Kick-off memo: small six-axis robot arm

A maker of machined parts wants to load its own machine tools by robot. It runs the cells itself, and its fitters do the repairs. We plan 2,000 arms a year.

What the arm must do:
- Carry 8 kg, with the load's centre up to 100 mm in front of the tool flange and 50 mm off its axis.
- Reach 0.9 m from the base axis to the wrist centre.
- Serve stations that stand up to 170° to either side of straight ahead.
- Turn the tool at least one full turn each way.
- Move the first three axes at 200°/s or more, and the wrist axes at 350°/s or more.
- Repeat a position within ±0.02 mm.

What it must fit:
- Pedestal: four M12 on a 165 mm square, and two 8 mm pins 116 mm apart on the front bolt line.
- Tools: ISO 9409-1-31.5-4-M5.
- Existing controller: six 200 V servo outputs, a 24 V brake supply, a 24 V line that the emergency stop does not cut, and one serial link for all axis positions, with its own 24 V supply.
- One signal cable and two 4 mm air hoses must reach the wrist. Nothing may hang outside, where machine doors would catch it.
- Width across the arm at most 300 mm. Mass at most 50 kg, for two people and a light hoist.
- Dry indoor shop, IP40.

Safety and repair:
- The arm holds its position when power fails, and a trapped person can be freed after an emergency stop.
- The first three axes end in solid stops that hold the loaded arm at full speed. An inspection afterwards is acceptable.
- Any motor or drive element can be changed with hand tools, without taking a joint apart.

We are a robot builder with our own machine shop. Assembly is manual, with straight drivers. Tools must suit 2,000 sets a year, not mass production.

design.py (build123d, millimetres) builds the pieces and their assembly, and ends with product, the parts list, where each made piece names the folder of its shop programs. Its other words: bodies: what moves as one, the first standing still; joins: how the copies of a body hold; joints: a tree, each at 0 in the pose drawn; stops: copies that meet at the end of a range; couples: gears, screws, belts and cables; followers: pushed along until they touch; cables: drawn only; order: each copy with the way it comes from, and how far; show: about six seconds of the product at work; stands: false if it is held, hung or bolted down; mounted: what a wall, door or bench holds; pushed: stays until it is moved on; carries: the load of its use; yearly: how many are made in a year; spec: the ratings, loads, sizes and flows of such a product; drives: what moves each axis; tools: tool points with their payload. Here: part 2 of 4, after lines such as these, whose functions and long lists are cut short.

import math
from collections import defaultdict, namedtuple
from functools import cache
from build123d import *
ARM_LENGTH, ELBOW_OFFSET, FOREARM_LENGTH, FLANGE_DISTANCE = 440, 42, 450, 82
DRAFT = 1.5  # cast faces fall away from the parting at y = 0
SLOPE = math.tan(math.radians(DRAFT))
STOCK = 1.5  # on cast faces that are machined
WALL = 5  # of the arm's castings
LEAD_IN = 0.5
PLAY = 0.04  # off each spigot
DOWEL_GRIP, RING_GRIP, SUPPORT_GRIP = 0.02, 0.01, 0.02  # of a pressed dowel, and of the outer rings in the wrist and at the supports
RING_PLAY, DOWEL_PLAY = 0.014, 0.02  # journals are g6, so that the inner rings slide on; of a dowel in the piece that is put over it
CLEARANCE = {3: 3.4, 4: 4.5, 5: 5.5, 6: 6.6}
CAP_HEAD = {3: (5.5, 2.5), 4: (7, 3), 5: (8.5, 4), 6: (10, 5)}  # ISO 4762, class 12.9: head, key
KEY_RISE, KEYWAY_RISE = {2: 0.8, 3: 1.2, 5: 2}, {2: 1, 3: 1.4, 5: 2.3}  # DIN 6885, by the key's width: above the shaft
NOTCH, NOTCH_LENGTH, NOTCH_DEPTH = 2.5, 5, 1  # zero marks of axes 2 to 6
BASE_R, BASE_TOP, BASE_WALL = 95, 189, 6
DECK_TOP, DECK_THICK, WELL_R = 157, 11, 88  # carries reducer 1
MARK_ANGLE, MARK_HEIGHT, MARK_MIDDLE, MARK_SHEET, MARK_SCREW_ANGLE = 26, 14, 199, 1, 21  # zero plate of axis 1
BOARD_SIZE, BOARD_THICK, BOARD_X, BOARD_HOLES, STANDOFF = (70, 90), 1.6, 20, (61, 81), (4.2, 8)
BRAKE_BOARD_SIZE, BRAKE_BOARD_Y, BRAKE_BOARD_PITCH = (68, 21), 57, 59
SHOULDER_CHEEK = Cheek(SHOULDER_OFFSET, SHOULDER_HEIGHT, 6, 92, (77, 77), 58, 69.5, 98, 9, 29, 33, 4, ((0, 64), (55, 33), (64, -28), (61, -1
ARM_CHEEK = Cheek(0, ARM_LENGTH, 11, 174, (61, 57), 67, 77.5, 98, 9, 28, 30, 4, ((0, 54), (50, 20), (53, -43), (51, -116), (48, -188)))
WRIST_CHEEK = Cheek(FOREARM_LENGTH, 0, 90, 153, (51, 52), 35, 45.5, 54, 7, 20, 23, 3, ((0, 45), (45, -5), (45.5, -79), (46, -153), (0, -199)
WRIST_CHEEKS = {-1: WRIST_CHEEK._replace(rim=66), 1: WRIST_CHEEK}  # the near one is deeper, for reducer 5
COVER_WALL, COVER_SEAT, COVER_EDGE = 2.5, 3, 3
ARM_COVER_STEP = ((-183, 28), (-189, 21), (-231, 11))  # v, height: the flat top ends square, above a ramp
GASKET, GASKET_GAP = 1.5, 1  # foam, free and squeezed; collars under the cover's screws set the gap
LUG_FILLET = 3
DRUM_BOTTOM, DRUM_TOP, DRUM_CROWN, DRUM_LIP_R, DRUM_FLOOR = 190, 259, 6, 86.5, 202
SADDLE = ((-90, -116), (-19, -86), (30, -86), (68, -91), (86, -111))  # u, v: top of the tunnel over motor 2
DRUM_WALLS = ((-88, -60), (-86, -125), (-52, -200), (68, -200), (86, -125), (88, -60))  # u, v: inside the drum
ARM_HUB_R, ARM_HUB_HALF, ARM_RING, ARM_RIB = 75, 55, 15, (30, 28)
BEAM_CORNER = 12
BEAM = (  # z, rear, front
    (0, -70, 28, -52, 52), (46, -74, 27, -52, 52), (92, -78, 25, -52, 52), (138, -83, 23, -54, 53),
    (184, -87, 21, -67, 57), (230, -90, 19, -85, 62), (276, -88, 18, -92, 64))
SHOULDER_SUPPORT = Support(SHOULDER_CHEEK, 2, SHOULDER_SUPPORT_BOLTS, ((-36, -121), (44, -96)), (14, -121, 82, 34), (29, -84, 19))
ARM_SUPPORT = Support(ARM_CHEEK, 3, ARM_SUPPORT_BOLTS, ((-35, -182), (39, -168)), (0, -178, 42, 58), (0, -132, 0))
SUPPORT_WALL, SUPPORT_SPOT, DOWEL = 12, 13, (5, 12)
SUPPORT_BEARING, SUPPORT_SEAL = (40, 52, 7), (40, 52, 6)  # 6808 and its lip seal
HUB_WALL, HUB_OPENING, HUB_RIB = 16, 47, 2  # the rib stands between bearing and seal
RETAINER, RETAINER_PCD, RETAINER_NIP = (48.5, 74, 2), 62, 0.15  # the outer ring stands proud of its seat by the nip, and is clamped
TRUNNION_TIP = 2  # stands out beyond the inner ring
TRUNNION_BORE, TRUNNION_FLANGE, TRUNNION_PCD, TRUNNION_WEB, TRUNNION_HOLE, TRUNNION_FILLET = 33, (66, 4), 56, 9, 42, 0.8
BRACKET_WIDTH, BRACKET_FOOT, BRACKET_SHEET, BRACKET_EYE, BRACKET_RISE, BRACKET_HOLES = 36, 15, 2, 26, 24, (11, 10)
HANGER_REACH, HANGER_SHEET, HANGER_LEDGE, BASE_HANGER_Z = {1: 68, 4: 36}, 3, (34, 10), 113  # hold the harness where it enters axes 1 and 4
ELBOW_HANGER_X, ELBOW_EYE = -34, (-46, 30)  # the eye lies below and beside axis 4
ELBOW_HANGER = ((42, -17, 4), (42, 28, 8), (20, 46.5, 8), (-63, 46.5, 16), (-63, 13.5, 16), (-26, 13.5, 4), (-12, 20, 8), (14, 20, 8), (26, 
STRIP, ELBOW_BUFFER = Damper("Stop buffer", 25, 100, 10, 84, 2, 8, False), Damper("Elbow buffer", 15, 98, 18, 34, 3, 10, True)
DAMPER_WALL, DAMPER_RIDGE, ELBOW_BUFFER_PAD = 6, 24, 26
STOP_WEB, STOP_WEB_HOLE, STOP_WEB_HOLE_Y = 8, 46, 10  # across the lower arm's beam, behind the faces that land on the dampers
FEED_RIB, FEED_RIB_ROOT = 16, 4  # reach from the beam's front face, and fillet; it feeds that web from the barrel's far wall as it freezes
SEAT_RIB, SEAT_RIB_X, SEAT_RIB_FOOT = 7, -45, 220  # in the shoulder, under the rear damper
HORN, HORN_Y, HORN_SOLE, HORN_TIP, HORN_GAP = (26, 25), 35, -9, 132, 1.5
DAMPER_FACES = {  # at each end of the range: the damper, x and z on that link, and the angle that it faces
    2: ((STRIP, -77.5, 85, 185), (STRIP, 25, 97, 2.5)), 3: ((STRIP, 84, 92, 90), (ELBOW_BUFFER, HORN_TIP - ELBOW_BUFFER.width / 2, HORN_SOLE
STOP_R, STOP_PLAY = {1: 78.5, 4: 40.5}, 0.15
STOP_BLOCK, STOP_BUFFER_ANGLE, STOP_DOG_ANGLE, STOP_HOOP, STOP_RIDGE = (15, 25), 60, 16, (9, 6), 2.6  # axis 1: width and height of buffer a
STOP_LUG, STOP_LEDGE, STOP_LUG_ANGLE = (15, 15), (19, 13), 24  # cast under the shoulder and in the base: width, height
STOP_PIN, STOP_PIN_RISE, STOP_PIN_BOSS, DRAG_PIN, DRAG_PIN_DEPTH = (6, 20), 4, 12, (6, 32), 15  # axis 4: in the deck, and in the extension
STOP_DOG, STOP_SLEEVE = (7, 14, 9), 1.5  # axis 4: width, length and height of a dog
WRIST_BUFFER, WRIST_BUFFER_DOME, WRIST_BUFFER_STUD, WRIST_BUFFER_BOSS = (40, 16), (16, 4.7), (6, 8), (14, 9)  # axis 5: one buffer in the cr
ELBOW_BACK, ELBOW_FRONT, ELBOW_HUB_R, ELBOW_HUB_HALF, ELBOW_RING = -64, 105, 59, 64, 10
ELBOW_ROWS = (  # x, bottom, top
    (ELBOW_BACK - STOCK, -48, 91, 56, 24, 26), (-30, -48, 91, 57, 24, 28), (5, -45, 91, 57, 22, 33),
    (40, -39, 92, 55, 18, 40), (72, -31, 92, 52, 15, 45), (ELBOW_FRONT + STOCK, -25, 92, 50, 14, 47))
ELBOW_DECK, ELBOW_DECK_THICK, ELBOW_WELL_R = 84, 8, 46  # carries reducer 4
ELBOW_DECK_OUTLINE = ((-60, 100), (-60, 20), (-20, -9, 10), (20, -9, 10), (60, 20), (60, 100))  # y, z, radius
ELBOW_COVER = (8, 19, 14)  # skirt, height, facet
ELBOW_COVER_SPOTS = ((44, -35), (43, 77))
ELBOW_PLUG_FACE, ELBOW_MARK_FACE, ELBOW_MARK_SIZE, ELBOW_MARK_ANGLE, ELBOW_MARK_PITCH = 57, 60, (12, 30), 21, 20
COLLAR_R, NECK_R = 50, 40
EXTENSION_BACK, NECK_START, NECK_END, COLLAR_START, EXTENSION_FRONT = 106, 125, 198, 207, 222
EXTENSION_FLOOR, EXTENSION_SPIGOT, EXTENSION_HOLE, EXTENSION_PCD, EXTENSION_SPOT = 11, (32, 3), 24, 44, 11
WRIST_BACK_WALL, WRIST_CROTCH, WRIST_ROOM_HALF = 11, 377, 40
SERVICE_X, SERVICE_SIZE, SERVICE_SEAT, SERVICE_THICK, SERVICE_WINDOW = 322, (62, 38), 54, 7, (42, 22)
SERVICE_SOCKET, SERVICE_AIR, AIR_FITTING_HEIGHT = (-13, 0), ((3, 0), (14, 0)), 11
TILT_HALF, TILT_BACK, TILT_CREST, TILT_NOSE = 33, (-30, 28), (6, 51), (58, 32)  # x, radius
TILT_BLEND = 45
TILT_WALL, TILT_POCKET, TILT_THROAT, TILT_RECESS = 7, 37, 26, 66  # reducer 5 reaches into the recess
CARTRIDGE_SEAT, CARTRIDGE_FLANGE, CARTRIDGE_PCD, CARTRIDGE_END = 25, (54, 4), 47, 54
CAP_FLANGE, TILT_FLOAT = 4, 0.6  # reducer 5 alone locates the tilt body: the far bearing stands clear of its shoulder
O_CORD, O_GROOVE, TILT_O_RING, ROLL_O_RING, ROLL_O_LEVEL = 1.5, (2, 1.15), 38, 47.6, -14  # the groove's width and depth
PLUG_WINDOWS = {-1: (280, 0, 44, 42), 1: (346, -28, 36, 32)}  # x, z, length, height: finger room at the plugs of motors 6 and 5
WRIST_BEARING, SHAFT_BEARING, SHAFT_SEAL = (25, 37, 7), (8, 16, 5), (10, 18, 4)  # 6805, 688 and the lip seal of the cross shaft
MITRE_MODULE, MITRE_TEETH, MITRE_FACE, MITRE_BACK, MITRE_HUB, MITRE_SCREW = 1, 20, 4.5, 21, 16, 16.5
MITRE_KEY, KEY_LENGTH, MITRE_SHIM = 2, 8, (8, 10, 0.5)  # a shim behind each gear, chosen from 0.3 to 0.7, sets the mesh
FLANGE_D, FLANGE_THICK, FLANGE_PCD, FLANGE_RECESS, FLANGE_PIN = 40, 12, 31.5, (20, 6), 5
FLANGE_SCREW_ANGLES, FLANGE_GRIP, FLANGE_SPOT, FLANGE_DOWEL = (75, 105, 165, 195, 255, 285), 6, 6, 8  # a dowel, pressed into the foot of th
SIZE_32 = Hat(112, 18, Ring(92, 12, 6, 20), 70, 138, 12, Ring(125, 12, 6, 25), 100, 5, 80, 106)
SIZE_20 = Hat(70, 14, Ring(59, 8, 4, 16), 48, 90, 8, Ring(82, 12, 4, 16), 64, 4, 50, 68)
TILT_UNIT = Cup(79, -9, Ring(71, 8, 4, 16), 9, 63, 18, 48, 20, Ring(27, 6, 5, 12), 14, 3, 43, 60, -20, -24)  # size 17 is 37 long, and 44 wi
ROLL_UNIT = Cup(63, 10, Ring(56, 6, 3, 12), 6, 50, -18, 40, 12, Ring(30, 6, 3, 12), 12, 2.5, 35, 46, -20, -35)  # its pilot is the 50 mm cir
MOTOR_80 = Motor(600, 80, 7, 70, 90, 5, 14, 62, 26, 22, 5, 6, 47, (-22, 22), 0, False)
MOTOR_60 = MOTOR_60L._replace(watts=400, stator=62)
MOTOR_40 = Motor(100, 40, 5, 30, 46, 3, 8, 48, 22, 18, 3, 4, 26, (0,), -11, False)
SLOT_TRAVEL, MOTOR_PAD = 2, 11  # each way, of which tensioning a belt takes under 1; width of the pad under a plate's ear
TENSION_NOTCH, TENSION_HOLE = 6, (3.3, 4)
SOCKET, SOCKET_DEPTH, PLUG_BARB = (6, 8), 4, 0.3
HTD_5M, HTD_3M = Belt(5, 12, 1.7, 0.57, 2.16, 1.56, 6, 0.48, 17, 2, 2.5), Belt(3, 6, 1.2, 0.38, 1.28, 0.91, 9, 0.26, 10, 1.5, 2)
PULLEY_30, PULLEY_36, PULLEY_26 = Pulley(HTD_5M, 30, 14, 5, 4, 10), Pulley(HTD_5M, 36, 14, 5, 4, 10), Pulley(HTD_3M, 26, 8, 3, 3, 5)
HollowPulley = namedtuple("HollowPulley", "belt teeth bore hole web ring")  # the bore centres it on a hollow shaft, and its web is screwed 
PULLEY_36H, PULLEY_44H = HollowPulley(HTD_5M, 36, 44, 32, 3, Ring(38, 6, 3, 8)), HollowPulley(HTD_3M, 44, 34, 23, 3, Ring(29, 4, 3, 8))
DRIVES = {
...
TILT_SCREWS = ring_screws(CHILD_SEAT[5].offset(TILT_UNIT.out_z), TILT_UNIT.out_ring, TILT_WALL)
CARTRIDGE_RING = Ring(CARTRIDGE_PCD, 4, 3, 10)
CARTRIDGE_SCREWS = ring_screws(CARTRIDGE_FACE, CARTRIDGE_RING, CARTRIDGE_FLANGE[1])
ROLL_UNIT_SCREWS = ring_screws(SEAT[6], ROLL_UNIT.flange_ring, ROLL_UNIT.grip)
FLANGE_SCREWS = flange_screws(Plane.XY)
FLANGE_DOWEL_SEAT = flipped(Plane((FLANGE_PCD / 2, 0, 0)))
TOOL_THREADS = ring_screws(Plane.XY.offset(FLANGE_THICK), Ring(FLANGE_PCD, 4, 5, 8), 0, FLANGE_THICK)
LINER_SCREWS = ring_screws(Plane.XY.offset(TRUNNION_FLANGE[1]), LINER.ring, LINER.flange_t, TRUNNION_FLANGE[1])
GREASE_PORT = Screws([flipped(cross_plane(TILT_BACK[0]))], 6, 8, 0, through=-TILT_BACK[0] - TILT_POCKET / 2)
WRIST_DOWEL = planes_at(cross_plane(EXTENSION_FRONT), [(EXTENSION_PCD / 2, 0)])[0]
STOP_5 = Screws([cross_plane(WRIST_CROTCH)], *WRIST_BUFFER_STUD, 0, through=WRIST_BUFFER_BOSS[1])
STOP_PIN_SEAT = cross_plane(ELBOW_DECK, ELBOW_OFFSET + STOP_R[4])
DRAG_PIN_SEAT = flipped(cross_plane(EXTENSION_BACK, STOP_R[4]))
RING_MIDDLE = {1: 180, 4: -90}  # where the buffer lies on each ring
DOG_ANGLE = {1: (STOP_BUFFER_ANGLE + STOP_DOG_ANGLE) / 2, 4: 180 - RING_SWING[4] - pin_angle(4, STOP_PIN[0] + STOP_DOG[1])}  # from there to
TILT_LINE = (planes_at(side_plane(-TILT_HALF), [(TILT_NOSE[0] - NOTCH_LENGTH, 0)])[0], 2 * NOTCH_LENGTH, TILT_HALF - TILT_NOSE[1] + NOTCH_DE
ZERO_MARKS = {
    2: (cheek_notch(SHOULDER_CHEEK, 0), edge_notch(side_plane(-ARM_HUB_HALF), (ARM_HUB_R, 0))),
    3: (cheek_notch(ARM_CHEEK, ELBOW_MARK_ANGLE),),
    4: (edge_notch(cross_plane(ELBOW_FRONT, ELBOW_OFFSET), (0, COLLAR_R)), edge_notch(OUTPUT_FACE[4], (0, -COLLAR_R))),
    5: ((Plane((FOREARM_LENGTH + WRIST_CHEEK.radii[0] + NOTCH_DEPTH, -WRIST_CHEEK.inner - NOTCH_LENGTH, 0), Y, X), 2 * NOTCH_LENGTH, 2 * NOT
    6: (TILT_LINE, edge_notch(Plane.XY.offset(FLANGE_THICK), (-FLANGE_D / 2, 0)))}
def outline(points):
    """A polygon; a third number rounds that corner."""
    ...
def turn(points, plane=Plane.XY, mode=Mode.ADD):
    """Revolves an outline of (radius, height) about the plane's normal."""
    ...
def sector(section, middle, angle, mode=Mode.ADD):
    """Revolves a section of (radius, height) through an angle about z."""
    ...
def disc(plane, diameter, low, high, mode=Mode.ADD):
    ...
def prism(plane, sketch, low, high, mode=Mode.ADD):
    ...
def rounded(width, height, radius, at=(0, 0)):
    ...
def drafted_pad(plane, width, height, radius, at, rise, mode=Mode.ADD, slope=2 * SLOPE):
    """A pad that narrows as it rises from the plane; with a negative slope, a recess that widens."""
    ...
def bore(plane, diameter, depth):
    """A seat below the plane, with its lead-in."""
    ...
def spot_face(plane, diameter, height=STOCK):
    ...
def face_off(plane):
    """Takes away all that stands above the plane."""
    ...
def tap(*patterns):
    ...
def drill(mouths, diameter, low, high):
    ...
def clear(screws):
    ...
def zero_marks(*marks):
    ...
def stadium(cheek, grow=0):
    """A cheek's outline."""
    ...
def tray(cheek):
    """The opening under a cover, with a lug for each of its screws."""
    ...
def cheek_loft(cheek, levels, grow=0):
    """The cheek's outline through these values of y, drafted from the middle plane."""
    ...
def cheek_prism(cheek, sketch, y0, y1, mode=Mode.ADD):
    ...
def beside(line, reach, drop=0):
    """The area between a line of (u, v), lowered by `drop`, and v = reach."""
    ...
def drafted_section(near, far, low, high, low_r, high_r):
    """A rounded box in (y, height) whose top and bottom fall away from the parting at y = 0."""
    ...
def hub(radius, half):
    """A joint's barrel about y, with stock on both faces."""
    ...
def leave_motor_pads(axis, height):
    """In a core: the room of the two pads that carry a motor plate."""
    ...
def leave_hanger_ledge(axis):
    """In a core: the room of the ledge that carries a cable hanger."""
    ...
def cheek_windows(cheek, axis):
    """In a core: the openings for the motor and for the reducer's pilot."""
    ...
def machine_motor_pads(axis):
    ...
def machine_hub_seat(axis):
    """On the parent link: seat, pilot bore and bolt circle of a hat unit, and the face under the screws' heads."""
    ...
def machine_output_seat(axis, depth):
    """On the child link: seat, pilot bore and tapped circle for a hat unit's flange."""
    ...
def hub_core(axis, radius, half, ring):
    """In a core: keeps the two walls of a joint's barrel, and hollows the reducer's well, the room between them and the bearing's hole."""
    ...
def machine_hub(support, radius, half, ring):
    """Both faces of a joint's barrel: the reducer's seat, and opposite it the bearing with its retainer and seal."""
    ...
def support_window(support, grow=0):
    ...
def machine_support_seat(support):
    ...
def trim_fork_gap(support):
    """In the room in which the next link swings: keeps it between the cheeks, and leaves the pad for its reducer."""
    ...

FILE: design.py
def circuit_board(size, holes):
    with BuildPart() as board:
        with BuildSketch():
            Rectangle(*size)
            with Locations(holes):
                Circle(1.6, mode=Mode.SUBTRACT)
        extrude(amount=BOARD_THICK)
    return board.part


def make_measurement_board():
    return circuit_board(BOARD_SIZE, corners(*BOARD_HOLES))


def make_brake_board():
    return circuit_board(BRAKE_BOARD_SIZE, both_sides([(BRAKE_BOARD_PITCH / 2, 0)]))


def make_base_stop_ring():
    """A hoop round the hub of reducer 1 carries the buffer that is squeezed between the two dogs. Its ridge runs close under the shoulder, which keeps it down."""
    (width, height), hoop = STOP_BLOCK, STOP_HOOP[1]
    inside, outside = SIZE_32.hub_d / 2 + STOP_PLAY, STOP_R[1] + width / 2
    with BuildPart() as ring:
        turn([(inside, 0), (inside + STOP_HOOP[0], 0), (inside + STOP_HOOP[0], hoop), (inside, hoop)])
        sector(outline([(inside, 0), (outside, 0), (outside, height, 1), (STOP_R[1], height + STOP_RIDGE, 2), (outside - width, height, 1), (outside - width, hoop, 2), (inside, hoop)]),
               RING_MIDDLE[1], STOP_BUFFER_ANGLE)
    return ring.part


def dog_half_length(x):
    return (STOP_R[1] + x) * math.tan(math.radians(STOP_DOG_ANGLE / 2))


def make_base_stop_dog():
    """A piece of flat bar whose mitred ends point to axis 1."""
    half, height = STOP_BLOCK[0] / 2, STOP_BLOCK[1]
    with BuildPart() as dog:
        prism(Plane.XY, outline([(x, side * dog_half_length(x)) for x, side in ((-half, -1), (half, -1), (half, 1), (-half, 1))]), 0, height)
    return dog.part


# ================================================================ shoulder
def shoulder_gap():
    """The room in which the lower arm swings. The rear damper lies in a step, the front one on a ridge."""
    cheek, (rear, front), width = SHOULDER_CHEEK, damper_seats(SHOULDER_SUPPORT), STRIP.width + 2
    ridge = rounded(width, 2 * cheek.rim, 0)
    with BuildPart() as gap:
        cheek_prism(cheek, beside(SADDLE, cheek.radii[0] + 20), -cheek.rim, cheek.rim)
        prism(rear, rounded(2 * width, 2 * cheek.rim, 0, (width / 2, 0)), 0, 2 * STRIP.height)
        prism(front, ridge, -DAMPER_WALL, 0, Mode.SUBTRACT)
        extrude(front.offset(-DAMPER_WALL) * ridge, DAMPER_RIDGE, dir=-cheek_plane(cheek, 0).y_dir, mode=Mode.SUBTRACT)
        trim_fork_gap(SHOULDER_SUPPORT)
    return gap.part


def stop_lug(stock=0):
    """Under the shoulder's floor; it strikes the dogs of the base's stop ring"""
    (width, height), root = STOP_LUG, OUTPUT_FACE[1].origin.Z
    sector(rounded(width + 2 * stock, height, 0, (STOP_R[1], root - height / 2)), 0, STOP_LUG_ANGLE + 2 * math.degrees(stock / STOP_R[1]))


@cache
def shoulder_skin():
    cheek, bottom = SHOULDER_CHEEK, OUTPUT_FACE[1].origin.Z - STOCK
    with BuildPart() as skin:
        turn([(0, bottom), (BASE_R, bottom), (BASE_R, DRUM_TOP, 4), (BASE_R - 40, DRUM_TOP + DRUM_CROWN), (0, DRUM_TOP + DRUM_CROWN)])
        stop_lug(STOCK)
        # Notch for the support
        loft([cheek_plane(cheek, cheek.inner + STOCK) * stadium(cheek, 2.5), cheek_plane(cheek, cheek.rim) * stadium(cheek, 4)], ruled=True, mode=Mode.SUBTRACT)
        cheek_loft(cheek, (-cheek.rim - STOCK, 0, cheek.inner + STOCK))
    return skin.part


@cache
def shoulder_core():
    cheek = SHOULDER_CHEEK
    near, far = WALL + 2 - cheek.floor, cheek.inner - SUPPORT_WALL
    with BuildPart() as core:
        room_r, roof = BASE_R - BASE_WALL, DRUM_TOP - BASE_WALL
        turn([(0, DRUM_FLOOR), (room_r, DRUM_FLOOR, 3), (room_r, roof, 3), (BASE_R - 40, roof + DRUM_CROWN), (0, roof + DRUM_CROWN)])
        # Walls behind the two cheeks, carried down to the floor
        walls = outline(DRUM_WALLS)
        cheek_prism(cheek, walls, -BASE_R, near, Mode.SUBTRACT)
        cheek_prism(cheek, walls, far, BASE_R, Mode.SUBTRACT)
        with BuildPart():
            cheek_prism(cheek, stadium(cheek, -WALL), near, far)
            cheek_prism(cheek, beside(SADDLE, 100, WALL), near, far, Mode.SUBTRACT)
        # Wall under the rear damper, and the rib that leads its load into the walls behind the cheeks
        seat, under = damper_seats(SHOULDER_SUPPORT)[0], rounded(STRIP.width + 3 * DAMPER_WALL, 2 * cheek.rim, 0, (DAMPER_WALL / 2, 0))
        prism(seat, under, -DAMPER_WALL, STRIP.height, Mode.SUBTRACT)
        rib = rounded(SEAT_RIB, seat.origin.Z - SEAT_RIB_FOOT, LUG_FILLET, (SEAT_RIB_X, (seat.origin.Z + SEAT_RIB_FOOT) / 2))
        prism(Plane.XZ, rib, -far, -near, Mode.SUBTRACT)
        fillet(core.edges(Select.NEW).filter_by(Axis.Y), LUG_FILLET)
        disc(Plane.XY, SIZE_32.spigot - 2 * STOCK, DRUM_BOTTOM - 10, DRUM_FLOOR + 2)
        cheek_prism(cheek, tray(cheek), -cheek.rim - 20, -cheek.floor)
        leave_motor_pads(2, ARM_MOTOR_FACE - cheek.floor)
        cheek_windows(cheek, 2)
        cheek_prism(cheek, support_window(SHOULDER_SUPPORT), far - 5, cheek.inner + 20)
    return core.part


def make_shoulder():
    cheek = SHOULDER_CHEEK
    with BuildPart() as shoulder:
        add(shoulder_skin())
        add(shoulder_gap(), mode=Mode.SUBTRACT)
        add(shoulder_core(), mode=Mode.SUBTRACT)
        face_off(OUTPUT_FACE[1])
        stop_lug()
        face_off(side_plane(-cheek.rim))
        # A lip reaches into the base as a labyrinth
        turn([(DRUM_LIP_R, DECK_TOP), (BASE_R + 1, DECK_TOP), (BASE_R + 1, DRUM_BOTTOM), (DRUM_LIP_R, DRUM_BOTTOM)], mode=Mode.SUBTRACT)
        machine_output_seat(1, SIZE_32.spigot_l + 1)
        machine_hub_seat(2)
        machine_motor_pads(2)
        machine_support_seat(SHOULDER_SUPPORT)
        tap(cover_screws(cheek, -1), MARK_SCREWS, GAUGE_PLUGS["shoulder"], *fork_screws(SHOULDER_SUPPORT))
        zero_marks(ZERO_MARKS[2][0])
    return shoulder.part


@cache
def support_casting(support):
    cheek = support.cheek
    face, top = cheek.inner - STOCK, cheek.rim + STOCK
    with BuildPart() as casting:
        cheek_loft(cheek, (face, top))
        extrude(outward(cheek_plane(cheek, top), -1) * tray(cheek), top - cheek.floor, taper=DRAFT, mode=Mode.SUBTRACT)
        hole, web = TRUNNION_HOLE / 2, cheek.floor - face
        turn([(0, -web), (hole + 0.5, -web), (hole, 0), (0, 0)], cheek_plane(cheek, face), Mode.SUBTRACT)
        loft([cheek_plane(cheek, face) * support_window(support), cheek_plane(cheek, top) * support_window(support, 1)], ruled=True, mode=Mode.SUBTRACT)
    return casting.part


def support_part(support):
    """The cable-side cheek, which carries the trunnion."""
    cheek, seat = support.cheek, trunnion_seat(support)
    with BuildPart() as part:
        add(support_casting(support))
        face_off(flipped(side_plane(cheek.rim)))
        face_off(side_plane(cheek.inner))
        spot_face(seat, TRUNNION_FLANGE[0] + 2, SUPPORT_WALL)
        bolts = support_screws(support)
        clear(bolts)
        drill(bolts.mouths, SUPPORT_SPOT, bolts.grip, cheek.rim)
        drill(far_planes(cheek, cheek.inner, support.dowels), DOWEL[0] + DOWEL_PLAY, 0, cheek.floor - cheek.inner + 1)
        tap(cover_screws(cheek, 1), trunnion_screws(seat), bracket_screws(bracket_plane(support)))
    return part.part


def make_shoulder_support():
    return support_part(SHOULDER_SUPPORT)


def make_arm_support():
    return support_part(ARM_SUPPORT)


def trunnion_profile():
    journal, (flange, top) = (SUPPORT_BEARING[0] - RING_PLAY) / 2, TRUNNION_FLANGE
    end = ARM_HUB_HALF - SUPPORT_SEAL[2] - HUB_RIB - SUPPORT_BEARING[2] - TRUNNION_TIP - SHOULDER_CHEEK.inner - TRUNNION_WEB
    return [(journal - LEAD_IN, end), (journal, end + 2 * LEAD_IN), (journal, 0, TRUNNION_FILLET), (flange / 2, 0), (flange / 2, top)], plain_bore(TRUNNION_BORE, end, top)


def make_trunnion():
    """Hardened and ground for bearing and seal. It has no pilot in the support: the bearing centres it before its screws are drawn tight."""
    with BuildPart() as trunnion:
        turn_hollow(*trunnion_profile())
        clear(trunnion_screws(Plane.XY))
        tap(LINER_SCREWS)
    return trunnion.part


def make_bearing_retainer():
    """Clamps a support bearing's outer ring against the rib of its seat. The inner ring is free to slide, since the reducer locates the joint."""
    with BuildPart() as retainer:
        with BuildSketch():
            Circle(RETAINER[1] / 2)
            Circle(RETAINER[0] / 2, mode=Mode.SUBTRACT)
        extrude(amount=RETAINER[2])
        clear(retainer_screws(Plane.XY))
    return retainer.part


# ================================================================ lower arm
def beam(wall=0):
    loft([Plane((0, 0, z), Y, -Z) * drafted_section(near + wall, far - wall, rear + wall, front - wall, BEAM_CORNER - wall, BEAM_CORNER - wall) for z, rear, front, near, far in BEAM])


def leave_stop_web():
    """In the beam's core: the room of the web between the two faces that land on the dampers of axis 2. The harness passes its round-edged hole."""
    rear, front = (Vector(x, STOP_WEB_HOLE_Y, z) for _, x, z, _ in DAMPER_FACES[2])
    middle, hole, half = Plane((rear + front) / 2, Y, (front - rear).cross(Y)), STOP_WEB_HOLE / 2, STOP_WEB / 2
    turn([(hole, -half, LUG_FILLET), (ARM_HUB_R, -half), (ARM_HUB_R, half), (hole, half, LUG_FILLET)], middle, Mode.SUBTRACT)


def leave_feed_rib():
    """In the beam's core: the room of the rib in its far front corner, from the barrel's wall up to the web."""
    _, front, web, _ = DAMPER_FACES[2][1]
    prism(Plane.XY, rounded(2 * FEED_RIB, 2 * HUB_WALL, LUG_FILLET, (front, ARM_HUB_HALF)), ARM_HUB_R / 2, web, Mode.SUBTRACT)


def crotch(grow=0):
    """The area above the floor of the elbow's fork. The floor runs from the rear damper's seat to a step, whose riser is the front damper's seat."""
    (rear, front), top, half = damper_seats(ARM_SUPPORT), ARM_CHEEK.radii[0] + 20, ELBOW_BUFFER.width / 2
    floor = []
    for seat, along, above, radius in ((rear, 2.5 * STRIP.width, 0, 0), (rear, -STRIP.width / 2 - 4, 0, 20), (front, -half - 1, 0, 1), (front, half + 2, 0, 1.5), (front, 4 * half, 2 * ELBOW_BUFFER.height, 0)):
        spot = cheek_plane(ARM_CHEEK, 0).to_local_coords(seat.from_local_coords((along, 0, above)))
        floor.append((spot.X, spot.Y, radius))
    area = outline([(floor[0][0], top), *floor, (floor[-1][0], top)])
    return Face(area.outer_wire().offset_2d(grow + LUG_FILLET).offset_2d(-LUG_FILLET)) if grow else area


def lower_arm_gap():
    with BuildPart() as gap:
        cheek_prism(ARM_CHEEK, crotch(), -ARM_CHEEK.rim, ARM_CHEEK.rim)
        trim_fork_gap(ARM_SUPPORT)
    return gap.part


@cache
def lower_arm_skin():
    with BuildPart() as skin:
        beam()
        hub(ARM_HUB_R, ARM_HUB_HALF)
        cheek_loft(ARM_CHEEK, (-ARM_CHEEK.rim - STOCK, 0, ARM_CHEEK.inner + STOCK))
    return skin.part


@cache
def lower_arm_core():
    cheek = ARM_CHEEK
    near, far = WALL + 2 - cheek.floor, cheek.inner - SUPPORT_WALL
    with BuildPart() as core:
        beam(WALL + 0.5)
        leave_feed_rib()
        fillet(core.edges(Select.NEW).sort_by(SortBy.LENGTH)[-2:], FEED_RIB_ROOT)
        leave_stop_web()
        fillet(core.edges(Select.NEW), LUG_FILLET)
        cheek_prism(cheek, stadium(cheek, 1), -cheek.rim, near, Mode.SUBTRACT)
        cheek_prism(cheek, stadium(cheek, 1), far, cheek.rim, Mode.SUBTRACT)
        hub_core(2, ARM_HUB_R, ARM_HUB_HALF, ARM_RING)
        # Two ribs tie the barrel's walls together, and feed the reducer's ring as it freezes
        for side in (-1, 1):
            prism(Plane.XZ, rounded(*ARM_RIB, 6, (side * (SIZE_32.spigot / 2 + 1 + ARM_RIB[0] / 2), -ARM_RIB[1] / 2)), -ARM_HUB_HALF, ARM_RING, Mode.SUBTRACT)
        with BuildPart():
            cheek_prism(cheek, stadium(cheek, -WALL), near, far)
            cheek_prism(cheek, crotch(DAMPER_WALL), near, far, Mode.SUBTRACT)
        cheek_prism(cheek, tray(cheek), -cheek.rim - 20, -cheek.floor)
        leave_motor_pads(3, ARM_MOTOR_FACE - cheek.floor)
        cheek_windows(cheek, 3)
        cheek_prism(cheek, support_window(ARM_SUPPORT), far - 5, cheek.inner + 20)
    return core.part


def make_lower_arm():
    with BuildPart() as arm:
        add(lower_arm_skin())
        add(lower_arm_gap(), mode=Mode.SUBTRACT)
        add(lower_arm_core(), mode=Mode.SUBTRACT)
        face_off(side_plane(-ARM_CHEEK.rim))
        machine_hub(SHOULDER_SUPPORT, ARM_HUB_R, ARM_HUB_HALF, ARM_RING)
        machine_hub_seat(3)
        machine_motor_pads(3)
        machine_support_seat(ARM_SUPPORT)
        tap(cover_screws(ARM_CHEEK, -1), *fork_screws(ARM_SUPPORT))
        zero_marks(ZERO_MARKS[2][1], ZERO_MARKS[3][0])
    return arm.part


# ================================================================ elbow housing
def elbow_section(row, wall=0):
    _, bottom, top, half, bottom_r, top_r = row
    return drafted_section(wall - half, half - wall, bottom + wall, top - wall, bottom_r - wall, top_r - wall)

@cache
def horn_sections(stock=0):
    with BuildSketch(mode=Mode.PRIVATE) as sections:
        with Locations(both_sides([(HORN_Y, HORN_SOLE + HORN[1] / 2)])):
            RectangleRounded(HORN[0] + 2 * stock, HORN[1] + 2 * stock, 1 + stock)
        with Locations((0, ELBOW_OFFSET)):
            Circle(COLLAR_R + HORN_GAP - stock, mode=Mode.SUBTRACT)
    return sections.sketch


@cache
def elbow_skin():
    with BuildPart() as skin:
        loft([cross_plane(row[0]) * elbow_section(row) for row in ELBOW_ROWS])
        hub(ELBOW_HUB_R, ELBOW_HUB_HALF)
        prism(cross_plane(0), horn_sections(STOCK), ELBOW_FRONT, HORN_TIP + STOCK)
        turn([(0, -22), (8.5, -22), (7.5, 0, 1), (0, 0)], ELBOW_PLUG_SCREW.mouths[0])
        drafted_pad(ELBOW_MARK_SEAT.offset(-10), ELBOW_MARK_SIZE[0] + 2, ELBOW_MARK_SIZE[1] + 2, 3, (0, 0), 10)
    return skin.part


@cache
def elbow_core():
    behind_deck = ELBOW_DECK - ELBOW_DECK_THICK - STOCK
    with BuildPart() as core:
        loft([cross_plane(row[0]) * elbow_section(row, WALL - 0.5) for row in ELBOW_ROWS])
        face_off(cross_plane(ELBOW_FRONT - WALL))
        prism(Plane.YZ, outline(ELBOW_DECK_OUTLINE), behind_deck, ELBOW_FRONT, Mode.SUBTRACT)
        hub_core(3, ELBOW_HUB_R, ELBOW_HUB_HALF, ELBOW_RING)
        leave_motor_pads(4, 42)
        hole = SIZE_20.pilot / 2 - STOCK
        turn([(0, -15), (hole, -15), (hole, STOCK), (ELBOW_WELL_R, STOCK, 2), (ELBOW_WELL_R, 25), (0, 25)], SEAT[4])
        leave_hanger_ledge(4)
        # Bosses for the stop pin, for the rear cover's screws and behind the plug
        prism(STOP_PIN_SEAT, rounded(STOP_PIN_BOSS + 2, 2 * STOP_PIN_BOSS, 6, (0, STOP_PIN_BOSS / 2)), STOP_PIN_RISE - STOP_PIN[1], -ELBOW_DECK_THICK, Mode.SUBTRACT)
        for mouth in ELBOW_COVER_SCREWS.mouths:
            turn([(0, 5), (6, 5), (6, -18, 4), (0, -18)], mouth, Mode.SUBTRACT)
        turn([(0, 0), (8, 0), (8, -18, 4), (0, -18)], ELBOW_PLUG_SCREW.mouths[0], Mode.SUBTRACT)
    return core.part


def make_elbow_housing():
    with BuildPart() as housing:
        add(elbow_skin())
        add(elbow_core(), mode=Mode.SUBTRACT)
        face_off(ELBOW_BACK_FACE)
        face_off(cross_plane(ELBOW_FRONT))
        prism(cross_plane(0), horn_sections(), ELBOW_FRONT, HORN_TIP)
        machine_hub(ARM_SUPPORT, ELBOW_HUB_R, ELBOW_HUB_HALF, ELBOW_RING)
        machine_hub_seat(4)
        spot_face(SEAT[4], 2 * ELBOW_WELL_R - 1, 2 * STOCK)
        drill([STOP_PIN_SEAT], STOP_PIN[0] - DOWEL_GRIP, STOP_PIN_RISE - STOP_PIN[1], 0)
        zero_marks(ZERO_MARKS[4][0])
        machine_motor_pads(4)
        tap(ELBOW_COVER_SCREWS, ELBOW_PLUG_SCREW, ELBOW_MARK_SCREWS, hanger_screws(4, HANGER[4]))
    return housing.part


def make_elbow_buffer():
    """A pad under each horn of the elbow housing; the extension's collar dips between them."""
    buffer = ELBOW_BUFFER
    with BuildPart() as part:
        prism(Plane.XY, rounded(buffer.width - 4, buffer.length - ELBOW_BUFFER_PAD, 0), 0, buffer.foot)
        for side in (-1, 1):
            drafted_pad(Plane.XY, buffer.width, ELBOW_BUFFER_PAD, 2, (0, side * (buffer.length - ELBOW_BUFFER_PAD) / 2), buffer.height, slope=SLOPE / 2)
        clear(damper_screws(buffer))
    return part.part


def make_elbow_zero_plate():
    with BuildPart() as plate:
        with BuildSketch():
            RectangleRounded(*ELBOW_MARK_SIZE, 2)
            with Locations((-ELBOW_MARK_SIZE[0] / 2, 0)):
                RectangleRounded(2 * NOTCH_LENGTH, NOTCH, 1, mode=Mode.SUBTRACT)
            with Locations(ELBOW_MARK_SPOTS):
                Circle(CLEARANCE[ELBOW_MARK_SCREWS.size] / 2, mode=Mode.SUBTRACT)
        extrude(amount=MARK_SHEET)
    return plate.part


def stop_ring_profile():
    inside, top = SIZE_20.hub_d / 2 + STOP_PLAY, SIZE_20.hub_l - 2 * STOP_PLAY
    return [(inside + STOP_SLEEVE, 0), (inside + STOP_SLEEVE - top / 100, top)], [(inside + top / 100, 0), (inside, top)]


def make_forearm_stop_ring():
    """A sleeve on the hub of reducer 4 carries the buffer, which has a seat for a dog in each end."""
    (width, length, height), inside = STOP_DOG, SIZE_20.hub_d / 2 + 1
    outside = STOP_R[4] + width / 2 + 0.5
    with BuildPart() as ring:
        sector(outline([(inside, 0), (outside, 0), (outside - height * SLOPE, height), (inside, height)]), RING_MIDDLE[4], 2 * DOG_ANGLE[4])
        for plane in dog_planes(4, Plane.XY):
            prism(plane, rounded(2 * width, length, 0, (width / 2, 0)), 0, height, Mode.SUBTRACT)
        turn_hollow(*stop_ring_profile())
    return ring.part


def make_forearm_stop_dog():
    """A slice of DIN 6880 key steel."""
    with BuildPart() as dog:
        with BuildSketch():
            Rectangle(*STOP_DOG[:2])
        extrude(amount=STOP_DOG[2])
    return dog.part


# ================================================================ forearm
@cache
def extension_skin():
    back, front = EXTENSION_BACK - STOCK, EXTENSION_FRONT + EXTENSION_SPIGOT[1] + STOCK
    with BuildPart() as skin:
        turn([(0, back), (COLLAR_R, back), (COLLAR_R, NECK_START, 4), (NECK_R, NECK_START + 6, 5), (NECK_R, NECK_END, 5), (COLLAR_R, COLLAR_START, 4), (COLLAR_R, front), (0, front)], cross_plane(0))
    return skin.part


@cache
def extension_core():
    mouth, room, hole, floor = SIZE_20.spigot / 2 - STOCK, NECK_R - WALL, EXTENSION_HOLE / 2 - STOCK, EXTENSION_FRONT - EXTENSION_FLOOR - STOCK
    with BuildPart() as core:
        turn([(0, EXTENSION_BACK - 5), (mouth, EXTENSION_BACK - 5), (mouth, EXTENSION_BACK + 8), (room, NECK_START + 6, 5), (room, floor, 4), (hole, floor),
              (hole, EXTENSION_FRONT + 10), (0, EXTENSION_FRONT + 10)], cross_plane(0))
    return core.part


def make_extension():
    spigot, length = (EXTENSION_SPIGOT[0] - PLAY) / 2, EXTENSION_SPIGOT[1]
    with BuildPart() as extension:
        add(extension_skin())
        add(extension_core(), mode=Mode.SUBTRACT)
        face_off(OUTPUT_FACE[4])
        machine_output_seat(4, 15)
        drill(WRIST_SCREWS.mouths, EXTENSION_SPOT, EXTENSION_FLOOR, EXTENSION_FLOOR + STOCK)
        turn([(60, 0), (spigot, 0), (spigot, length - LEAD_IN), (spigot - LEAD_IN, length), (0, length), (0, 10), (60, 10)], cross_plane(EXTENSION_FRONT), Mode.SUBTRACT)
        bore(cross_plane(EXTENSION_FRONT + length), EXTENSION_HOLE, EXTENSION_FLOOR + length + STOCK)
        clear(WRIST_SCREWS)
        drill([WRIST_DOWEL], DOWEL[0] + DOWEL_PLAY, -EXTENSION_FLOOR - STOCK, 0)
        drill([DRAG_PIN_SEAT], DRAG_PIN[0] - DOWEL_GRIP, -DRAG_PIN_DEPTH, 0)
        drill([DRAG_PIN_SEAT], DRAG_PIN[0] - 0.2, -DRAG_PIN_DEPTH - 1, 0)
        zero_marks(ZERO_MARKS[4][1])
    return extension.part


def wrist_gap():
    with BuildPart() as gap:
        prism(Plane.XY, rounded(160, 2 * WRIST_CHEEK.inner, 4, (WRIST_CROTCH + 80, 0)), -70, 70)
    return gap.part


@cache
def wrist_skin():
    near, far = WRIST_CHEEKS[-1].rim, WRIST_CHEEKS[1].rim
    with BuildPart() as skin:
        loft([cheek_plane(WRIST_CHEEK, y) * stadium(WRIST_CHEEK, run * SLOPE) for y, run in ((-near - STOCK, -STOCK), (0, near), (far + STOCK, -STOCK))], ruled=True)
        disc(cross_plane(0), 2 * COLLAR_R, EXTENSION_FRONT - STOCK, FOREARM_LENGTH - WRIST_CHEEK.length)
        fillet(skin.edges(Select.NEW), 3)
        # Seat of the service plate
        length, half = SERVICE_SIZE[0] / 2 + 1, SERVICE_SIZE[1] / 2 + 0.5
        prism(Plane(SERVICE_FACE.origin, Y, Z), drafted_section(-half, half, -length, length, 6, 6), -4, STOCK)
    return skin.part


@cache
def wrist_core():
    cheek, inside = WRIST_CHEEK, EXTENSION_FRONT + WRIST_BACK_WALL
    with BuildPart() as core:
        turn([(0, inside), (COLLAR_R - WALL, inside, 3), (COLLAR_R - WALL, FOREARM_LENGTH - cheek.length), (0, FOREARM_LENGTH - cheek.length)], cross_plane(0))
        cheek_prism(cheek, stadium(cheek, -WALL), -cheek.rim, cheek.rim)
        prism(Plane.XY, rounded(2 * (WRIST_CROTCH - WALL), 2 * WRIST_ROOM_HALF, 3), -60, 60, Mode.INTERSECT)
        disc(cross_plane(0), EXTENSION_SPIGOT[0] - 2 * STOCK, EXTENSION_FRONT - 5, inside + 1)
        prism(SERVICE_FACE, rounded(*SERVICE_WINDOW, 8), -15, 5)
        cheek_prism(cheek, tray(cheek), -WRIST_CHEEKS[-1].rim - 15, -cheek.floor)
        cheek_prism(cheek, tray(cheek), cheek.floor, cheek.rim + 15)
        for axis in (5, 6):
            leave_motor_pads(axis, WRIST_MOTOR_FACE[axis] - cheek.floor)
        # One window a side serves both motors, and is widened at the plugs
        first, second = DRIVES[5].centres, DRIVES[6].centres
        cheek_prism(cheek, rounded(MOTOR_40.frame + 3, second - first + MOTOR_40.frame + 4, 4, (0, -(first + second) / 2)), -cheek.rim, cheek.rim)
        for side, (x, z, length, height) in PLUG_WINDOWS.items():
            prism(Plane.XZ, rounded(length, height, 8, (x, z)), *sorted((0, -side * cheek.rim)))
        disc(STOP_5.mouths[0], WRIST_BUFFER_BOSS[0], -WRIST_BUFFER_BOSS[1], 0, Mode.SUBTRACT)
        disc(cheek_plane(cheek, 0), TILT_UNIT.pilot - 2 * STOCK, -cheek.rim, cheek.rim)
        add(wrist_gap())
    return core.part


def make_wrist_fork():
    back = flipped(cross_plane(EXTENSION_FRONT))
    with BuildPart() as fork:
        add(wrist_skin())
        add(wrist_core(), mode=Mode.SUBTRACT)
        face_off(back)
        face_off(SERVICE_FACE)
        bore(back, EXTENSION_SPIGOT[0], WRIST_BACK_WALL)
        for side, axis in ((-1, 5), (1, 6)):
            cheek = WRIST_CHEEKS[side]
            seat = outward(cheek_plane(cheek, side * WRIST_SEAT), side)
            face_off(outward(side_plane(side * cheek.rim), side))
            spot_face(seat, TILT_UNIT.flange_d + 2, cheek.rim - WRIST_SEAT)
            bore(seat, TILT_UNIT.pilot, WRIST_WEB)
            machine_motor_pads(axis)
            tap(cover_screws(cheek, side))
        tap(WRIST_SCREWS, SERVICE_SCREWS, TILT_UNIT_SCREWS, CAP_SCREWS, STOP_5)
        drill([WRIST_DOWEL], DOWEL[0] - DOWEL_GRIP, 0, WRIST_BACK_WALL)
        zero_marks(ZERO_MARKS[5][0])
    return fork.part


def make_service_plate():
    with BuildPart() as plate:
        with BuildSketch():
            RectangleRounded(*SERVICE_SIZE, 5)
        extrude(amount=SERVICE_THICK)
        chamfer(plate.edges().group_by(Axis.Z)[-1], 1)
        with Locations(Plane.XY.offset(SERVICE_THICK)):
            with Locations(SERVICE_SPOTS):
                CounterBoreHole(CLEARANCE[3] / 2, 3, SERVICE_THICK - SERVICE_SCREWS.grip)
            with Locations(SERVICE_SOCKET):
                Hole(5)  # M10 x 1
            with Locations(*SERVICE_AIR):
                Hole(2.5)  # M5 air ports
    return plate.part


def tilt_profile():
    (back, back_r), (crest, crest_r), (nose, nose_r) = TILT_BACK, TILT_CREST, TILT_NOSE
    return [(0, back), (back_r, back), (crest_r, crest, TILT_BLEND), (nose_r, nose), (0, nose)]


def make_tilt_body():
    """Its gear pocket holds 15 cm3 of NLGI 00 gear grease, filled by the plug in its back and shut by three O-rings and the cross shaft's seal."""
    with BuildPart() as tilt:
        turn(tilt_profile(), cross_plane(0))
        bore(SEAT[6], ROLL_UNIT.pilot, 1 - ROLL_UNIT.case_z)
        disc(cross_plane(0), TILT_THROAT, 5, TILT_NOSE[0], Mode.SUBTRACT)
        face_off(side_plane(-TILT_HALF))
        face_off(flipped(side_plane(TILT_HALF)))
        spot_face(CARTRIDGE_FACE, CARTRIDGE_FLANGE[0] + 1, TILT_HALF)
        disc(CARTRIDGE_FACE, TILT_POCKET + 2 * O_GROOVE[0], -O_GROOVE[1], 0, Mode.SUBTRACT)
        disc(CARTRIDGE_FACE, TILT_POCKET, TILT_WALL - CARTRIDGE_SEAT - TILT_SEAT, 0, Mode.SUBTRACT)
        # Seat of reducer 5; its O-ring encloses the pilot and the six screw holes
        spot_face(TILT_FACE, TILT_RECESS, TILT_HALF)
        cord, (width, depth) = TILT_O_RING / 2, O_GROOVE
        turn([(cord, 0), (cord, -depth), (cord + width, -depth), (cord + width, 0)], TILT_FACE, Mode.SUBTRACT)
        bore(TILT_FACE, TILT_UNIT.spigot, TILT_WALL)
        clear(TILT_SCREWS)
        tap(CARTRIDGE_SCREWS, ROLL_UNIT_SCREWS, GREASE_PORT)
        zero_marks(TILT_LINE)
    return tilt.part


def cartridge_profile():
    """Outside and inside, as (radius, distance from the wrist centre)."""
    pilot, flange, journal, seat = (TILT_POCKET - PLAY) / 2, CARTRIDGE_FLANGE[0] / 2, (WRIST_BEARING[0] - RING_PLAY) / 2, (SHAFT_BEARING[1] - RING_GRIP) / 2
    a, b, top, shoulder, c, width = MITRE_BACK, CARTRIDGE_END, CARTRIDGE_SEAT + CARTRIDGE_FLANGE[1], WRIST_SEAT - WRIST_BEARING[2] - TILT_FLOAT, LEAD_IN, SHAFT_BEARING[2]
    seal, step = SHAFT_SEAL[1] / 2, b - SHAFT_SEAL[2]
    outside = [(pilot - c, a), (pilot, a + c), (pilot, CARTRIDGE_SEAT), (flange, CARTRIDGE_SEAT), (flange, top), (journal + 1.5, top), (journal + 1.5, shoulder), (journal, shoulder), (journal, b - c), (journal - c, b)]
    inside = [(seat + c, a), (seat, a + c), (seat, a + width), (seat - 1.5, a + width), (seat - 1.5, step - width), (seat, step - width),
              (seat, step - c / 2), (seat + c / 2, step), (seal, step), (seal, b - c), (seal + c, b)]
    return outside, inside


def turn_hollow(outside, inside):
    turn(outside + inside[::-1])


def plain_bore(diameter, low, high, lead=LEAD_IN):
    r = diameter / 2
    return [(r + lead, low), (r, low + lead), (r, high - lead), (r + lead, high)]


def make_gear_cartridge():
    """Carries the cross shaft in the tilt body, and is the tilt body's far trunnion."""
    with BuildPart() as cartridge:
        turn_hollow(*cartridge_profile())
        clear(ring_screws(Plane.XY.offset(CARTRIDGE_SEAT), CARTRIDGE_RING, CARTRIDGE_FLANGE[1]))
    return cartridge.part


def cap_profile():
    pilot, flange, seat, low, c = (TILT_UNIT.pilot - PLAY) / 2, TILT_UNIT.flange_d / 2, (WRIST_BEARING[1] - RING_GRIP) / 2, -WRIST_BEARING[2] - 1, LEAD_IN
    return ([(pilot - c, low), (pilot, low + c), (pilot, 0), (flange, 0), (flange, CAP_FLANGE - c), (flange - c, CAP_FLANGE)],
            [(seat + c, low), (seat, low + c), (seat, 0), (seat - 2.5, 0), (seat - 2.5, CAP_FLANGE)])


def make_bearing_cap():
    with BuildPart() as cap:
        turn_hollow(*cap_profile())
        clear(ring_screws(Plane.XY, CAP_RING, CAP_FLANGE))
    return cap.part


CROSS_SHAFT_COLLAR = (CARTRIDGE_END - SHAFT_SEAL[2], WRIST_MOTOR_FACE[6] + MOTOR_40.seat)
CROSS_SHAFT_ENDS = (MITRE_BACK - 12, CROSS_SHAFT_COLLAR[1] + HTD_3M.pulley_l)
CROSS_SHAFT_KEYS = {MITRE_KEY: MITRE_SCREW - 1, PULLEY_26.key: CROSS_SHAFT_ENDS[1] - HTD_3M.pulley_l / 2}  # width: middle


def cross_shaft_profile():
    r, track, (a, b), (start, stop), c = (SHAFT_BEARING[0] - RING_PLAY) / 2, SHAFT_SEAL[0] / 2, CROSS_SHAFT_ENDS, CROSS_SHAFT_COLLAR, LEAD_IN
    return [(r - c, a), (r, a + c), (r, start), (track, start), (track, stop - c), (track - c / 2, stop), (r, stop), (r, b - c), (r - c, b)]


def key_seat(width):
    """The floor of a keyseat in the cross shaft; its x runs along the shaft."""
    return Plane((SHAFT_BEARING[0] / 2 + KEY_RISE[width] - width, 0, CROSS_SHAFT_KEYS[width]), Z, X)


def make_cross_shaft():
    with BuildPart() as shaft:
        turn([(0, CROSS_SHAFT_ENDS[0]), *cross_shaft_profile(), (0, CROSS_SHAFT_ENDS[1])])
        for width in CROSS_SHAFT_KEYS:
            with BuildSketch(key_seat(width)):
                SlotOverall(KEY_LENGTH, width)
            extrude(amount=width, mode=Mode.SUBTRACT)
    return shaft.part


def flange_profile():
    r, recess, hole, floor, c = FLANGE_D / 2, FLANGE_RECESS[0] / 2, ROLL_UNIT.spigot / 2, FLANGE_THICK - FLANGE_RECESS[1], LEAD_IN
    return ([(r - c, 0), (r, c), (r, FLANGE_THICK - c), (r - c, FLANGE_THICK)],
            [(hole, 0), (hole, floor), (recess, floor), (recess, FLANGE_THICK - c), (recess + c, FLANGE_THICK)])


def make_tool_flange():
    """ISO 9409-1-31.5-4-M5."""
    with BuildPart() as flange:
        turn_hollow(*flange_profile())
        clear(FLANGE_SCREWS)
        drill(FLANGE_SCREWS.mouths, FLANGE_SPOT, FLANGE_GRIP, FLANGE_THICK)
        tap(TOOL_THREADS)
        drill([FLANGE_DOWEL_SEAT], FLANGE_PIN, -FLANGE_THICK, -FLANGE_DOWEL / 2)
        drill([FLANGE_DOWEL_SEAT], FLANGE_PIN - DOWEL_GRIP, -FLANGE_DOWEL / 2, 0)
        zero_marks(ZERO_MARKS[6][1])
    return flange.part


# ================================================================ covers
def cover_form(shape, skirt, height, facet, wall=0):
    """Skirt, facet and flat top over an outline; with a wall, the room inside them."""
    pitch = math.atan2(height - skirt, facet)
    levels = ((0, wall), (skirt - wall * math.tan(math.pi / 4 - pitch / 2), wall + 2 * skirt * SLOPE), (height - wall, facet + wall * math.tan(pitch / 2)))
    with BuildPart(mode=Mode.PRIVATE) as form:
        loft([Plane.XY.offset(z) * shape(-inset) for z, inset in levels], ruled=True)
        creases = [e for e in form.edges() if e.bounding_box().size.Z < 0.01 and e.center().Z > 1]
        fillet(creases, COVER_EDGE + 1 - wall)
    return form.part


def cover(shape, skirt, height, facet, spots, screw, step=(), collar=0):
    """A faceted shell with a sunk seat for each screw."""
    hole, head = CLEARANCE[screw] / 2, CAP_HEAD[screw][0] / 2
    seat = head + 0.5
    with BuildPart() as shell:
        add(cover_form(shape, skirt, height, facet))
        if step:
            prism(Plane.YZ, step_outline(step), -100, 100, Mode.SUBTRACT)
        with BuildPart(mode=Mode.SUBTRACT):
            add(cover_form(shape, skirt, height, facet, COVER_WALL))
            if step:
                prism(Plane.YZ, Pos(COVER_WALL / 2, -COVER_WALL) * step_outline(step), -100, 100, Mode.SUBTRACT)
            for plane in planes_at(Plane.XY, both_sides(spots)):
                turn([(0, 0), (seat + 1.8, 0), (seat + 1.8 + height * SLOPE, height), (0, height)], plane, Mode.SUBTRACT)
        for plane in planes_at(Plane.XY, both_sides(spots)):
            turn([(0, 0), (hole, 0), (hole + 0.05, COVER_SEAT), (seat, COVER_SEAT), (seat + height * SLOPE, height + 1), (0, height + 1)], plane, Mode.SUBTRACT)
            if collar:
                turn([(hole, 0), (head, 0), (head, -collar), (hole, -collar)], plane)
    return shell.part


def step_outline(step):
    (v0, z0), (v1, z1), (v2, z2) = step
    return outline([(2 * v0 - v1, 2 * z0 - z1), (v1, z1, 3), (2 * v2 - v1, 2 * z2 - z1), (2 * v2 - v1, 2 * z0 - z1)])


def cheek_cover(cheek, step=()):
    return cover(lambda grow: stadium(cheek, grow), cheek.skirt, cheek.height, cheek.facet, cheek.spots, cheek.screw, step, GASKET_GAP)


def make_shoulder_cover():
    return cheek_cover(SHOULDER_CHEEK)


def make_arm_cover():
    return cheek_cover(ARM_CHEEK, ARM_COVER_STEP)


def make_wrist_cover():
    return cheek_cover(WRIST_CHEEK)


def make_elbow_cover():
    _, bottom, top, half, bottom_r, top_r = ELBOW_ROWS[0]

    def shape(grow):
        side, low, high = half + grow, bottom + 1 - grow, top - 1 + grow
        return outline([(-side, low, bottom_r + grow), (side, low, bottom_r + grow), (side, high, top_r + grow), (-side, high, top_r + grow)])

    return cover(shape, *ELBOW_COVER, ELBOW_COVER_SPOTS, ELBOW_COVER_SCREWS.size)


def gasket(cheek):
    with BuildPart() as part:
        with BuildSketch():
            add(stadium(cheek))
            add(tray(cheek), mode=Mode.SUBTRACT)
            with Locations(both_sides(cheek.spots)):
                Circle(CAP_HEAD[cheek.screw][0] / 2 + 0.1, mode=Mode.SUBTRACT)
        extrude(amount=GASKET)
    return part.part


def make_shoulder_gasket():
    return gasket(SHOULDER_CHEEK)


def make_arm_gasket():
    return gasket(ARM_CHEEK)


def make_wrist_gasket():
    return gasket(WRIST_CHEEK)


# ================================================================ belt drives and cable guides
def motor_plate(motor):
    half, ear = motor.frame / 2 + 1, motor.ears + 6.5
    back, front = min(*motor.slots, motor.notch) - 9, max(half, max(motor.slots) + 9)
    side = [(-half, half, 4), (back, half, 2), (back, ear, 3), (front, ear, 3)] if back + half > 6 else [(-half, ear, 3), (front, ear, 3)]
    with BuildPart() as plate:
        with BuildSketch():
            add(outline(side + [(x, -y, r) for x, y, r in side[::-1]]))
            Circle(motor.pilot / 2 + 0.15, mode=Mode.SUBTRACT)
            with Locations(slot_spots(motor)):
                SlotCenterToCenter(2 * SLOT_TRAVEL, CLEARANCE[4], mode=Mode.SUBTRACT)
            with Locations((motor.notch, -ear), (motor.notch, ear)):
                RectangleRounded(TENSION_NOTCH, 2 * (ear - motor.ears) + TENSION_NOTCH + TENSION_HOLE[0], 2, mode=Mode.SUBTRACT)
        extrude(amount=motor.plate)
        tap(motor_screws(motor))
    return plate.part


def make_motor_plate_80():
    return motor_plate(MOTOR_80)


def make_motor_plate_60():
    return motor_plate(MOTOR_60)


def make_motor_plate_40():
    return motor_plate(MOTOR_40)


def tip_radius(pulley):
    return pulley.teeth * pulley.belt.pitch / (2 * math.pi) - pulley.belt.cord


def belt_middle(belt):
    return belt.pulley_l / 2


def pulley_profile(pulley):
    belt, tip = pulley.belt, tip_radius(pulley)
    inside = plain_bore(pulley.bore, 0, belt.pulley_l, 0.3)
    if isinstance(pulley, HollowPulley):
        floor = belt.pulley_l - pulley.web
        inside[2:] = [(pulley.bore / 2, floor), (pulley.hole / 2, floor), *plain_bore(pulley.hole, 0, belt.pulley_l, 0.3)[2:]]
    return [(tip + belt.flange_rise, 0), (tip + belt.flange_rise, belt.flange_t), (tip, belt.flange_t), (tip, belt.pulley_l)], inside


def web_screws(pulley):
    return ring_screws(Plane.XY.offset(pulley.belt.pulley_l - pulley.web), pulley.ring, pulley.web)


def toothed_section(pulley):
    """Each groove is a narrow vee with a round root, and its flanks are rounded into the lands."""
    belt, tip, flare = pulley.belt, tip_radius(pulley), math.radians(pulley.belt.flare)
    apex, half_pitch = tip - belt.depth + belt.root_r - belt.root_r / math.sin(flare), math.pi / pulley.teeth
    along, across = polar((tip - apex * math.cos(half_pitch)) / math.cos(flare - half_pitch), belt.flare)
    groove = ((Vector(apex + along, -across), belt.tip_r), (Vector(apex, 0), belt.root_r), (Vector(apex + along, across), belt.tip_r))
    spots = [(spot.rotate(Axis.Z, 360 * k / pulley.teeth), radius) for k in range(pulley.teeth) for spot, radius in groove]
    return outline([(spot.X, spot.Y, radius) for spot, radius in spots])


def keyway(diameter, key, length):
    reach = diameter / 2 + KEYWAY_RISE[key]
    prism(Plane.XY, rounded(reach, key, 0, (reach / 2, 0)), 0, length, Mode.SUBTRACT)

def pulley_part(pulley):
    """One flange each: the two pulleys of a stage face opposite ways and keep the belt between them."""
    belt, tip = pulley.belt, tip_radius(pulley)
    with BuildPart() as part:
        disc(Plane.XY, 2 * (tip + belt.flange_rise), 0, belt.flange_t)
        prism(Plane.XY, toothed_section(pulley), belt.flange_t, belt.pulley_l)
        turn([(0, 0), *pulley_profile(pulley)[1], (0, belt.pulley_l)], mode=Mode.SUBTRACT)
        if isinstance(pulley, HollowPulley):
            clear(web_screws(pulley))
        else:
            keyway(pulley.bore, pulley.key, belt.pulley_l)
            disc(cross_plane(0, belt_middle(belt)), pulley.screw, 0, tip + 1, Mode.SUBTRACT)
    return part.part


def make_pulley_30():
    return pulley_part(PULLEY_30)


def make_pulley_36():
    return pulley_part(PULLEY_36)


def make_hollow_pulley_36():
    return pulley_part(PULLEY_36H)


def make_pulley_26():
    return pulley_part(PULLEY_26)


def make_hollow_pulley_44():
    return pulley_part(PULLEY_44H)


def tube_profile(tube):
    """Both mouths are belled."""
    r, inner, top, taper, end = tube.outside / 2, tube.bore / 2, tube.flange_t, tube.length / 100, -tube.length
    return ([(r - taper - 0.3, end), (r - taper, end + 1), (r, 0), (tube.flange_d / 2, 0), (tube.flange_d / 2, top)],
            [(r - taper - 0.8, end), (inner - taper, end + 2, 5), (inner, top - 2, 3), (inner + 2, top)])


def cable_tube(tube):
    with BuildPart() as part:
        if tube.ring.pcd > tube.flange_d:
            with BuildSketch():  # ears for the screws
                SlotCenterToCenter(tube.ring.pcd, 3 * tube.ring.size, rotation=90)
                Circle(tube.outside / 2 + 1, mode=Mode.SUBTRACT)
            extrude(amount=tube.flange_t)
        turn_hollow(*tube_profile(tube))
        clear(ring_screws(Plane.XY, tube.ring, tube.flange_t))
    return part.part


def make_base_cable_tube():
    return cable_tube(TUBES[1])


def make_forearm_cable_tube():
    return cable_tube(TUBES[4])


def make_cable_liner():
    return cable_tube(LINER)


def cable_hanger(axis, points, eye):
    with BuildPart() as hanger:
        with BuildSketch():
            add(outline(points))
            with Locations(eye):
                Circle(BRACKET_EYE / 2, mode=Mode.SUBTRACT)
        extrude(amount=HANGER_SHEET)
        clear(hanger_screws(axis, Plane.XY))
    return hanger.part


def make_base_cable_hanger():
    half, end = BRACKET_WIDTH / 2, HANGER_REACH[1] + 6
    return cable_hanger(1, [(-half, -half, half - 1), (end, -half, 4), (end, half, 4), (-half, half, half - 1)], (0, 0))


def make_elbow_cable_hanger():
    return cable_hanger(4, ELBOW_HANGER, ELBOW_EYE)


def make_cable_bracket():
    """An angle whose eye takes the grommet that grips the harness."""
    t, top = BRACKET_SHEET, BRACKET_RISE + BRACKET_WIDTH / 2
    with BuildPart() as bracket:
        prism(Plane.YZ, outline([(BRACKET_FOOT, 0), (BRACKET_FOOT, t), (t, t, t), (t, top), (0, top), (0, 0, 2 * t)]), -BRACKET_WIDTH / 2, BRACKET_WIDTH / 2)
        fillet(bracket.edges().filter_by(Axis.Y).group_by(Axis.Z)[-1], BRACKET_WIDTH / 2 - 1)
        disc(Plane((0, 0, BRACKET_RISE), X, Y), BRACKET_EYE, 0, t, Mode.SUBTRACT)
        clear(bracket_screws(Plane.XY))
    return bracket.part


# ================================================================ bought units
def keyed_end(diameter, key, low, high):
    """The key that comes in a bought shaft's end."""
    prism(Plane.XY, rounded(key, key - DOWEL_PLAY, 0, (diameter / 2 + KEY_RISE[key] - key / 2, 0)), low + 1, high - 1)


def make_key(width):
    with BuildPart() as key:
        with BuildSketch():
            SlotOverall(KEY_LENGTH, width)
        extrude(amount=width)
    return key.part


def motor_length(motor):
    return motor.stator + motor.brake + motor.encoder


def motor_case(motor, low, high):
    """A square frame whose corners are fluted for the screws."""
    with BuildSketch(mode=Mode.PRIVATE) as section:
        Rectangle(motor.frame, motor.frame)
        with PolarLocations(motor.pcd / 2 + 10, 4, 45):
            SlotCenterToCenter(20, CAP_HEAD[motor.screw][0] + 1.5, mode=Mode.SUBTRACT)
        Circle(0.57 * motor.frame, mode=Mode.INTERSECT)
    prism(Plane.XY, section.sketch, low, high)


def make_stator(motor):
    with BuildPart() as stator:
        prism(Plane.XY, rounded(motor.frame, motor.frame, motor.frame / 16), -motor.flange, 0)
        motor_case(motor, -motor.stator, -motor.flange)
        disc(Plane.XY, motor.pilot, 0, 2.5)
        disc(Plane.XY, motor.shaft + 3.05, -motor.stator, 3, Mode.SUBTRACT)
        disc(Plane.XY, motor.frame / 2 + 1, 8 - motor.stator, -10, Mode.SUBTRACT)
        clear(motor_screws(motor))
    return stator.part


def make_rotor(motor, pulley):
    end, journal, magnets, tip = (motor.shaft - RING_PLAY) / 2, motor.shaft / 2 + 1.5, motor.frame / 4, motor.seat + pulley.belt.pulley_l
    tail = -motor.stator - motor.brake - motor.encoder / 2
    with BuildPart() as rotor:
        turn([(0, tail), (journal, tail), (journal, 8.1 - motor.stator), (magnets, 8.1 - motor.stator), (magnets, -10.1), (journal, -10.1), (journal, motor.seat),
              (end, motor.seat), (end, tip - LEAD_IN), (end - LEAD_IN, tip), (0, tip)])
        keyed_end(motor.shaft, pulley.key, motor.seat, tip)
    return rotor.part


def make_brake(motor):
    with BuildPart() as brake:
        motor_case(motor, -motor.stator - motor.brake, -motor.stator)
        disc(Plane.XY, motor.shaft + 3.5, -motor_length(motor), 0, Mode.SUBTRACT)
    return brake.part


def motor_socket(motor, side):
    """Mouth of the keyed socket for power and brake (side 1) or for the encoder (side -1)."""
    if motor.end_sockets:
        return Plane((motor.frame / 12, side * motor.frame / 7, -motor_length(motor)), Y, -Z)
    return Plane((motor.frame / 2, side * motor.frame / 7, motor.encoder / 2 - motor_length(motor)), Y, X)


def plug_nose(mouth, mode):
    """One corner is cut off as a key; a barb latches it."""
    x, y = SOCKET[0] / 2, SOCKET[1] / 2
    prism(mouth, outline([(-x, -y), (x, -y), (x, y - 1.5), (x - 1.5, y), (-x, y)]), -SOCKET_DEPTH, 0, mode)
    prism(Plane(mouth.location * Plane.YZ.location), outline([(-y, -SOCKET_DEPTH), (-y - PLUG_BARB, -SOCKET_DEPTH / 2), (-y, -SOCKET_DEPTH / 2)]), -x / 2, x / 2, mode)


def make_plug(width, height, length):
    # Power and encoder plugs are drawn alike, without their contacts and coding
    with BuildPart() as plug:
        prism(Plane.XY, rounded(width, height, 1.5), 0, length)
        plug_nose(Plane.XY, Mode.ADD)
    return plug.part
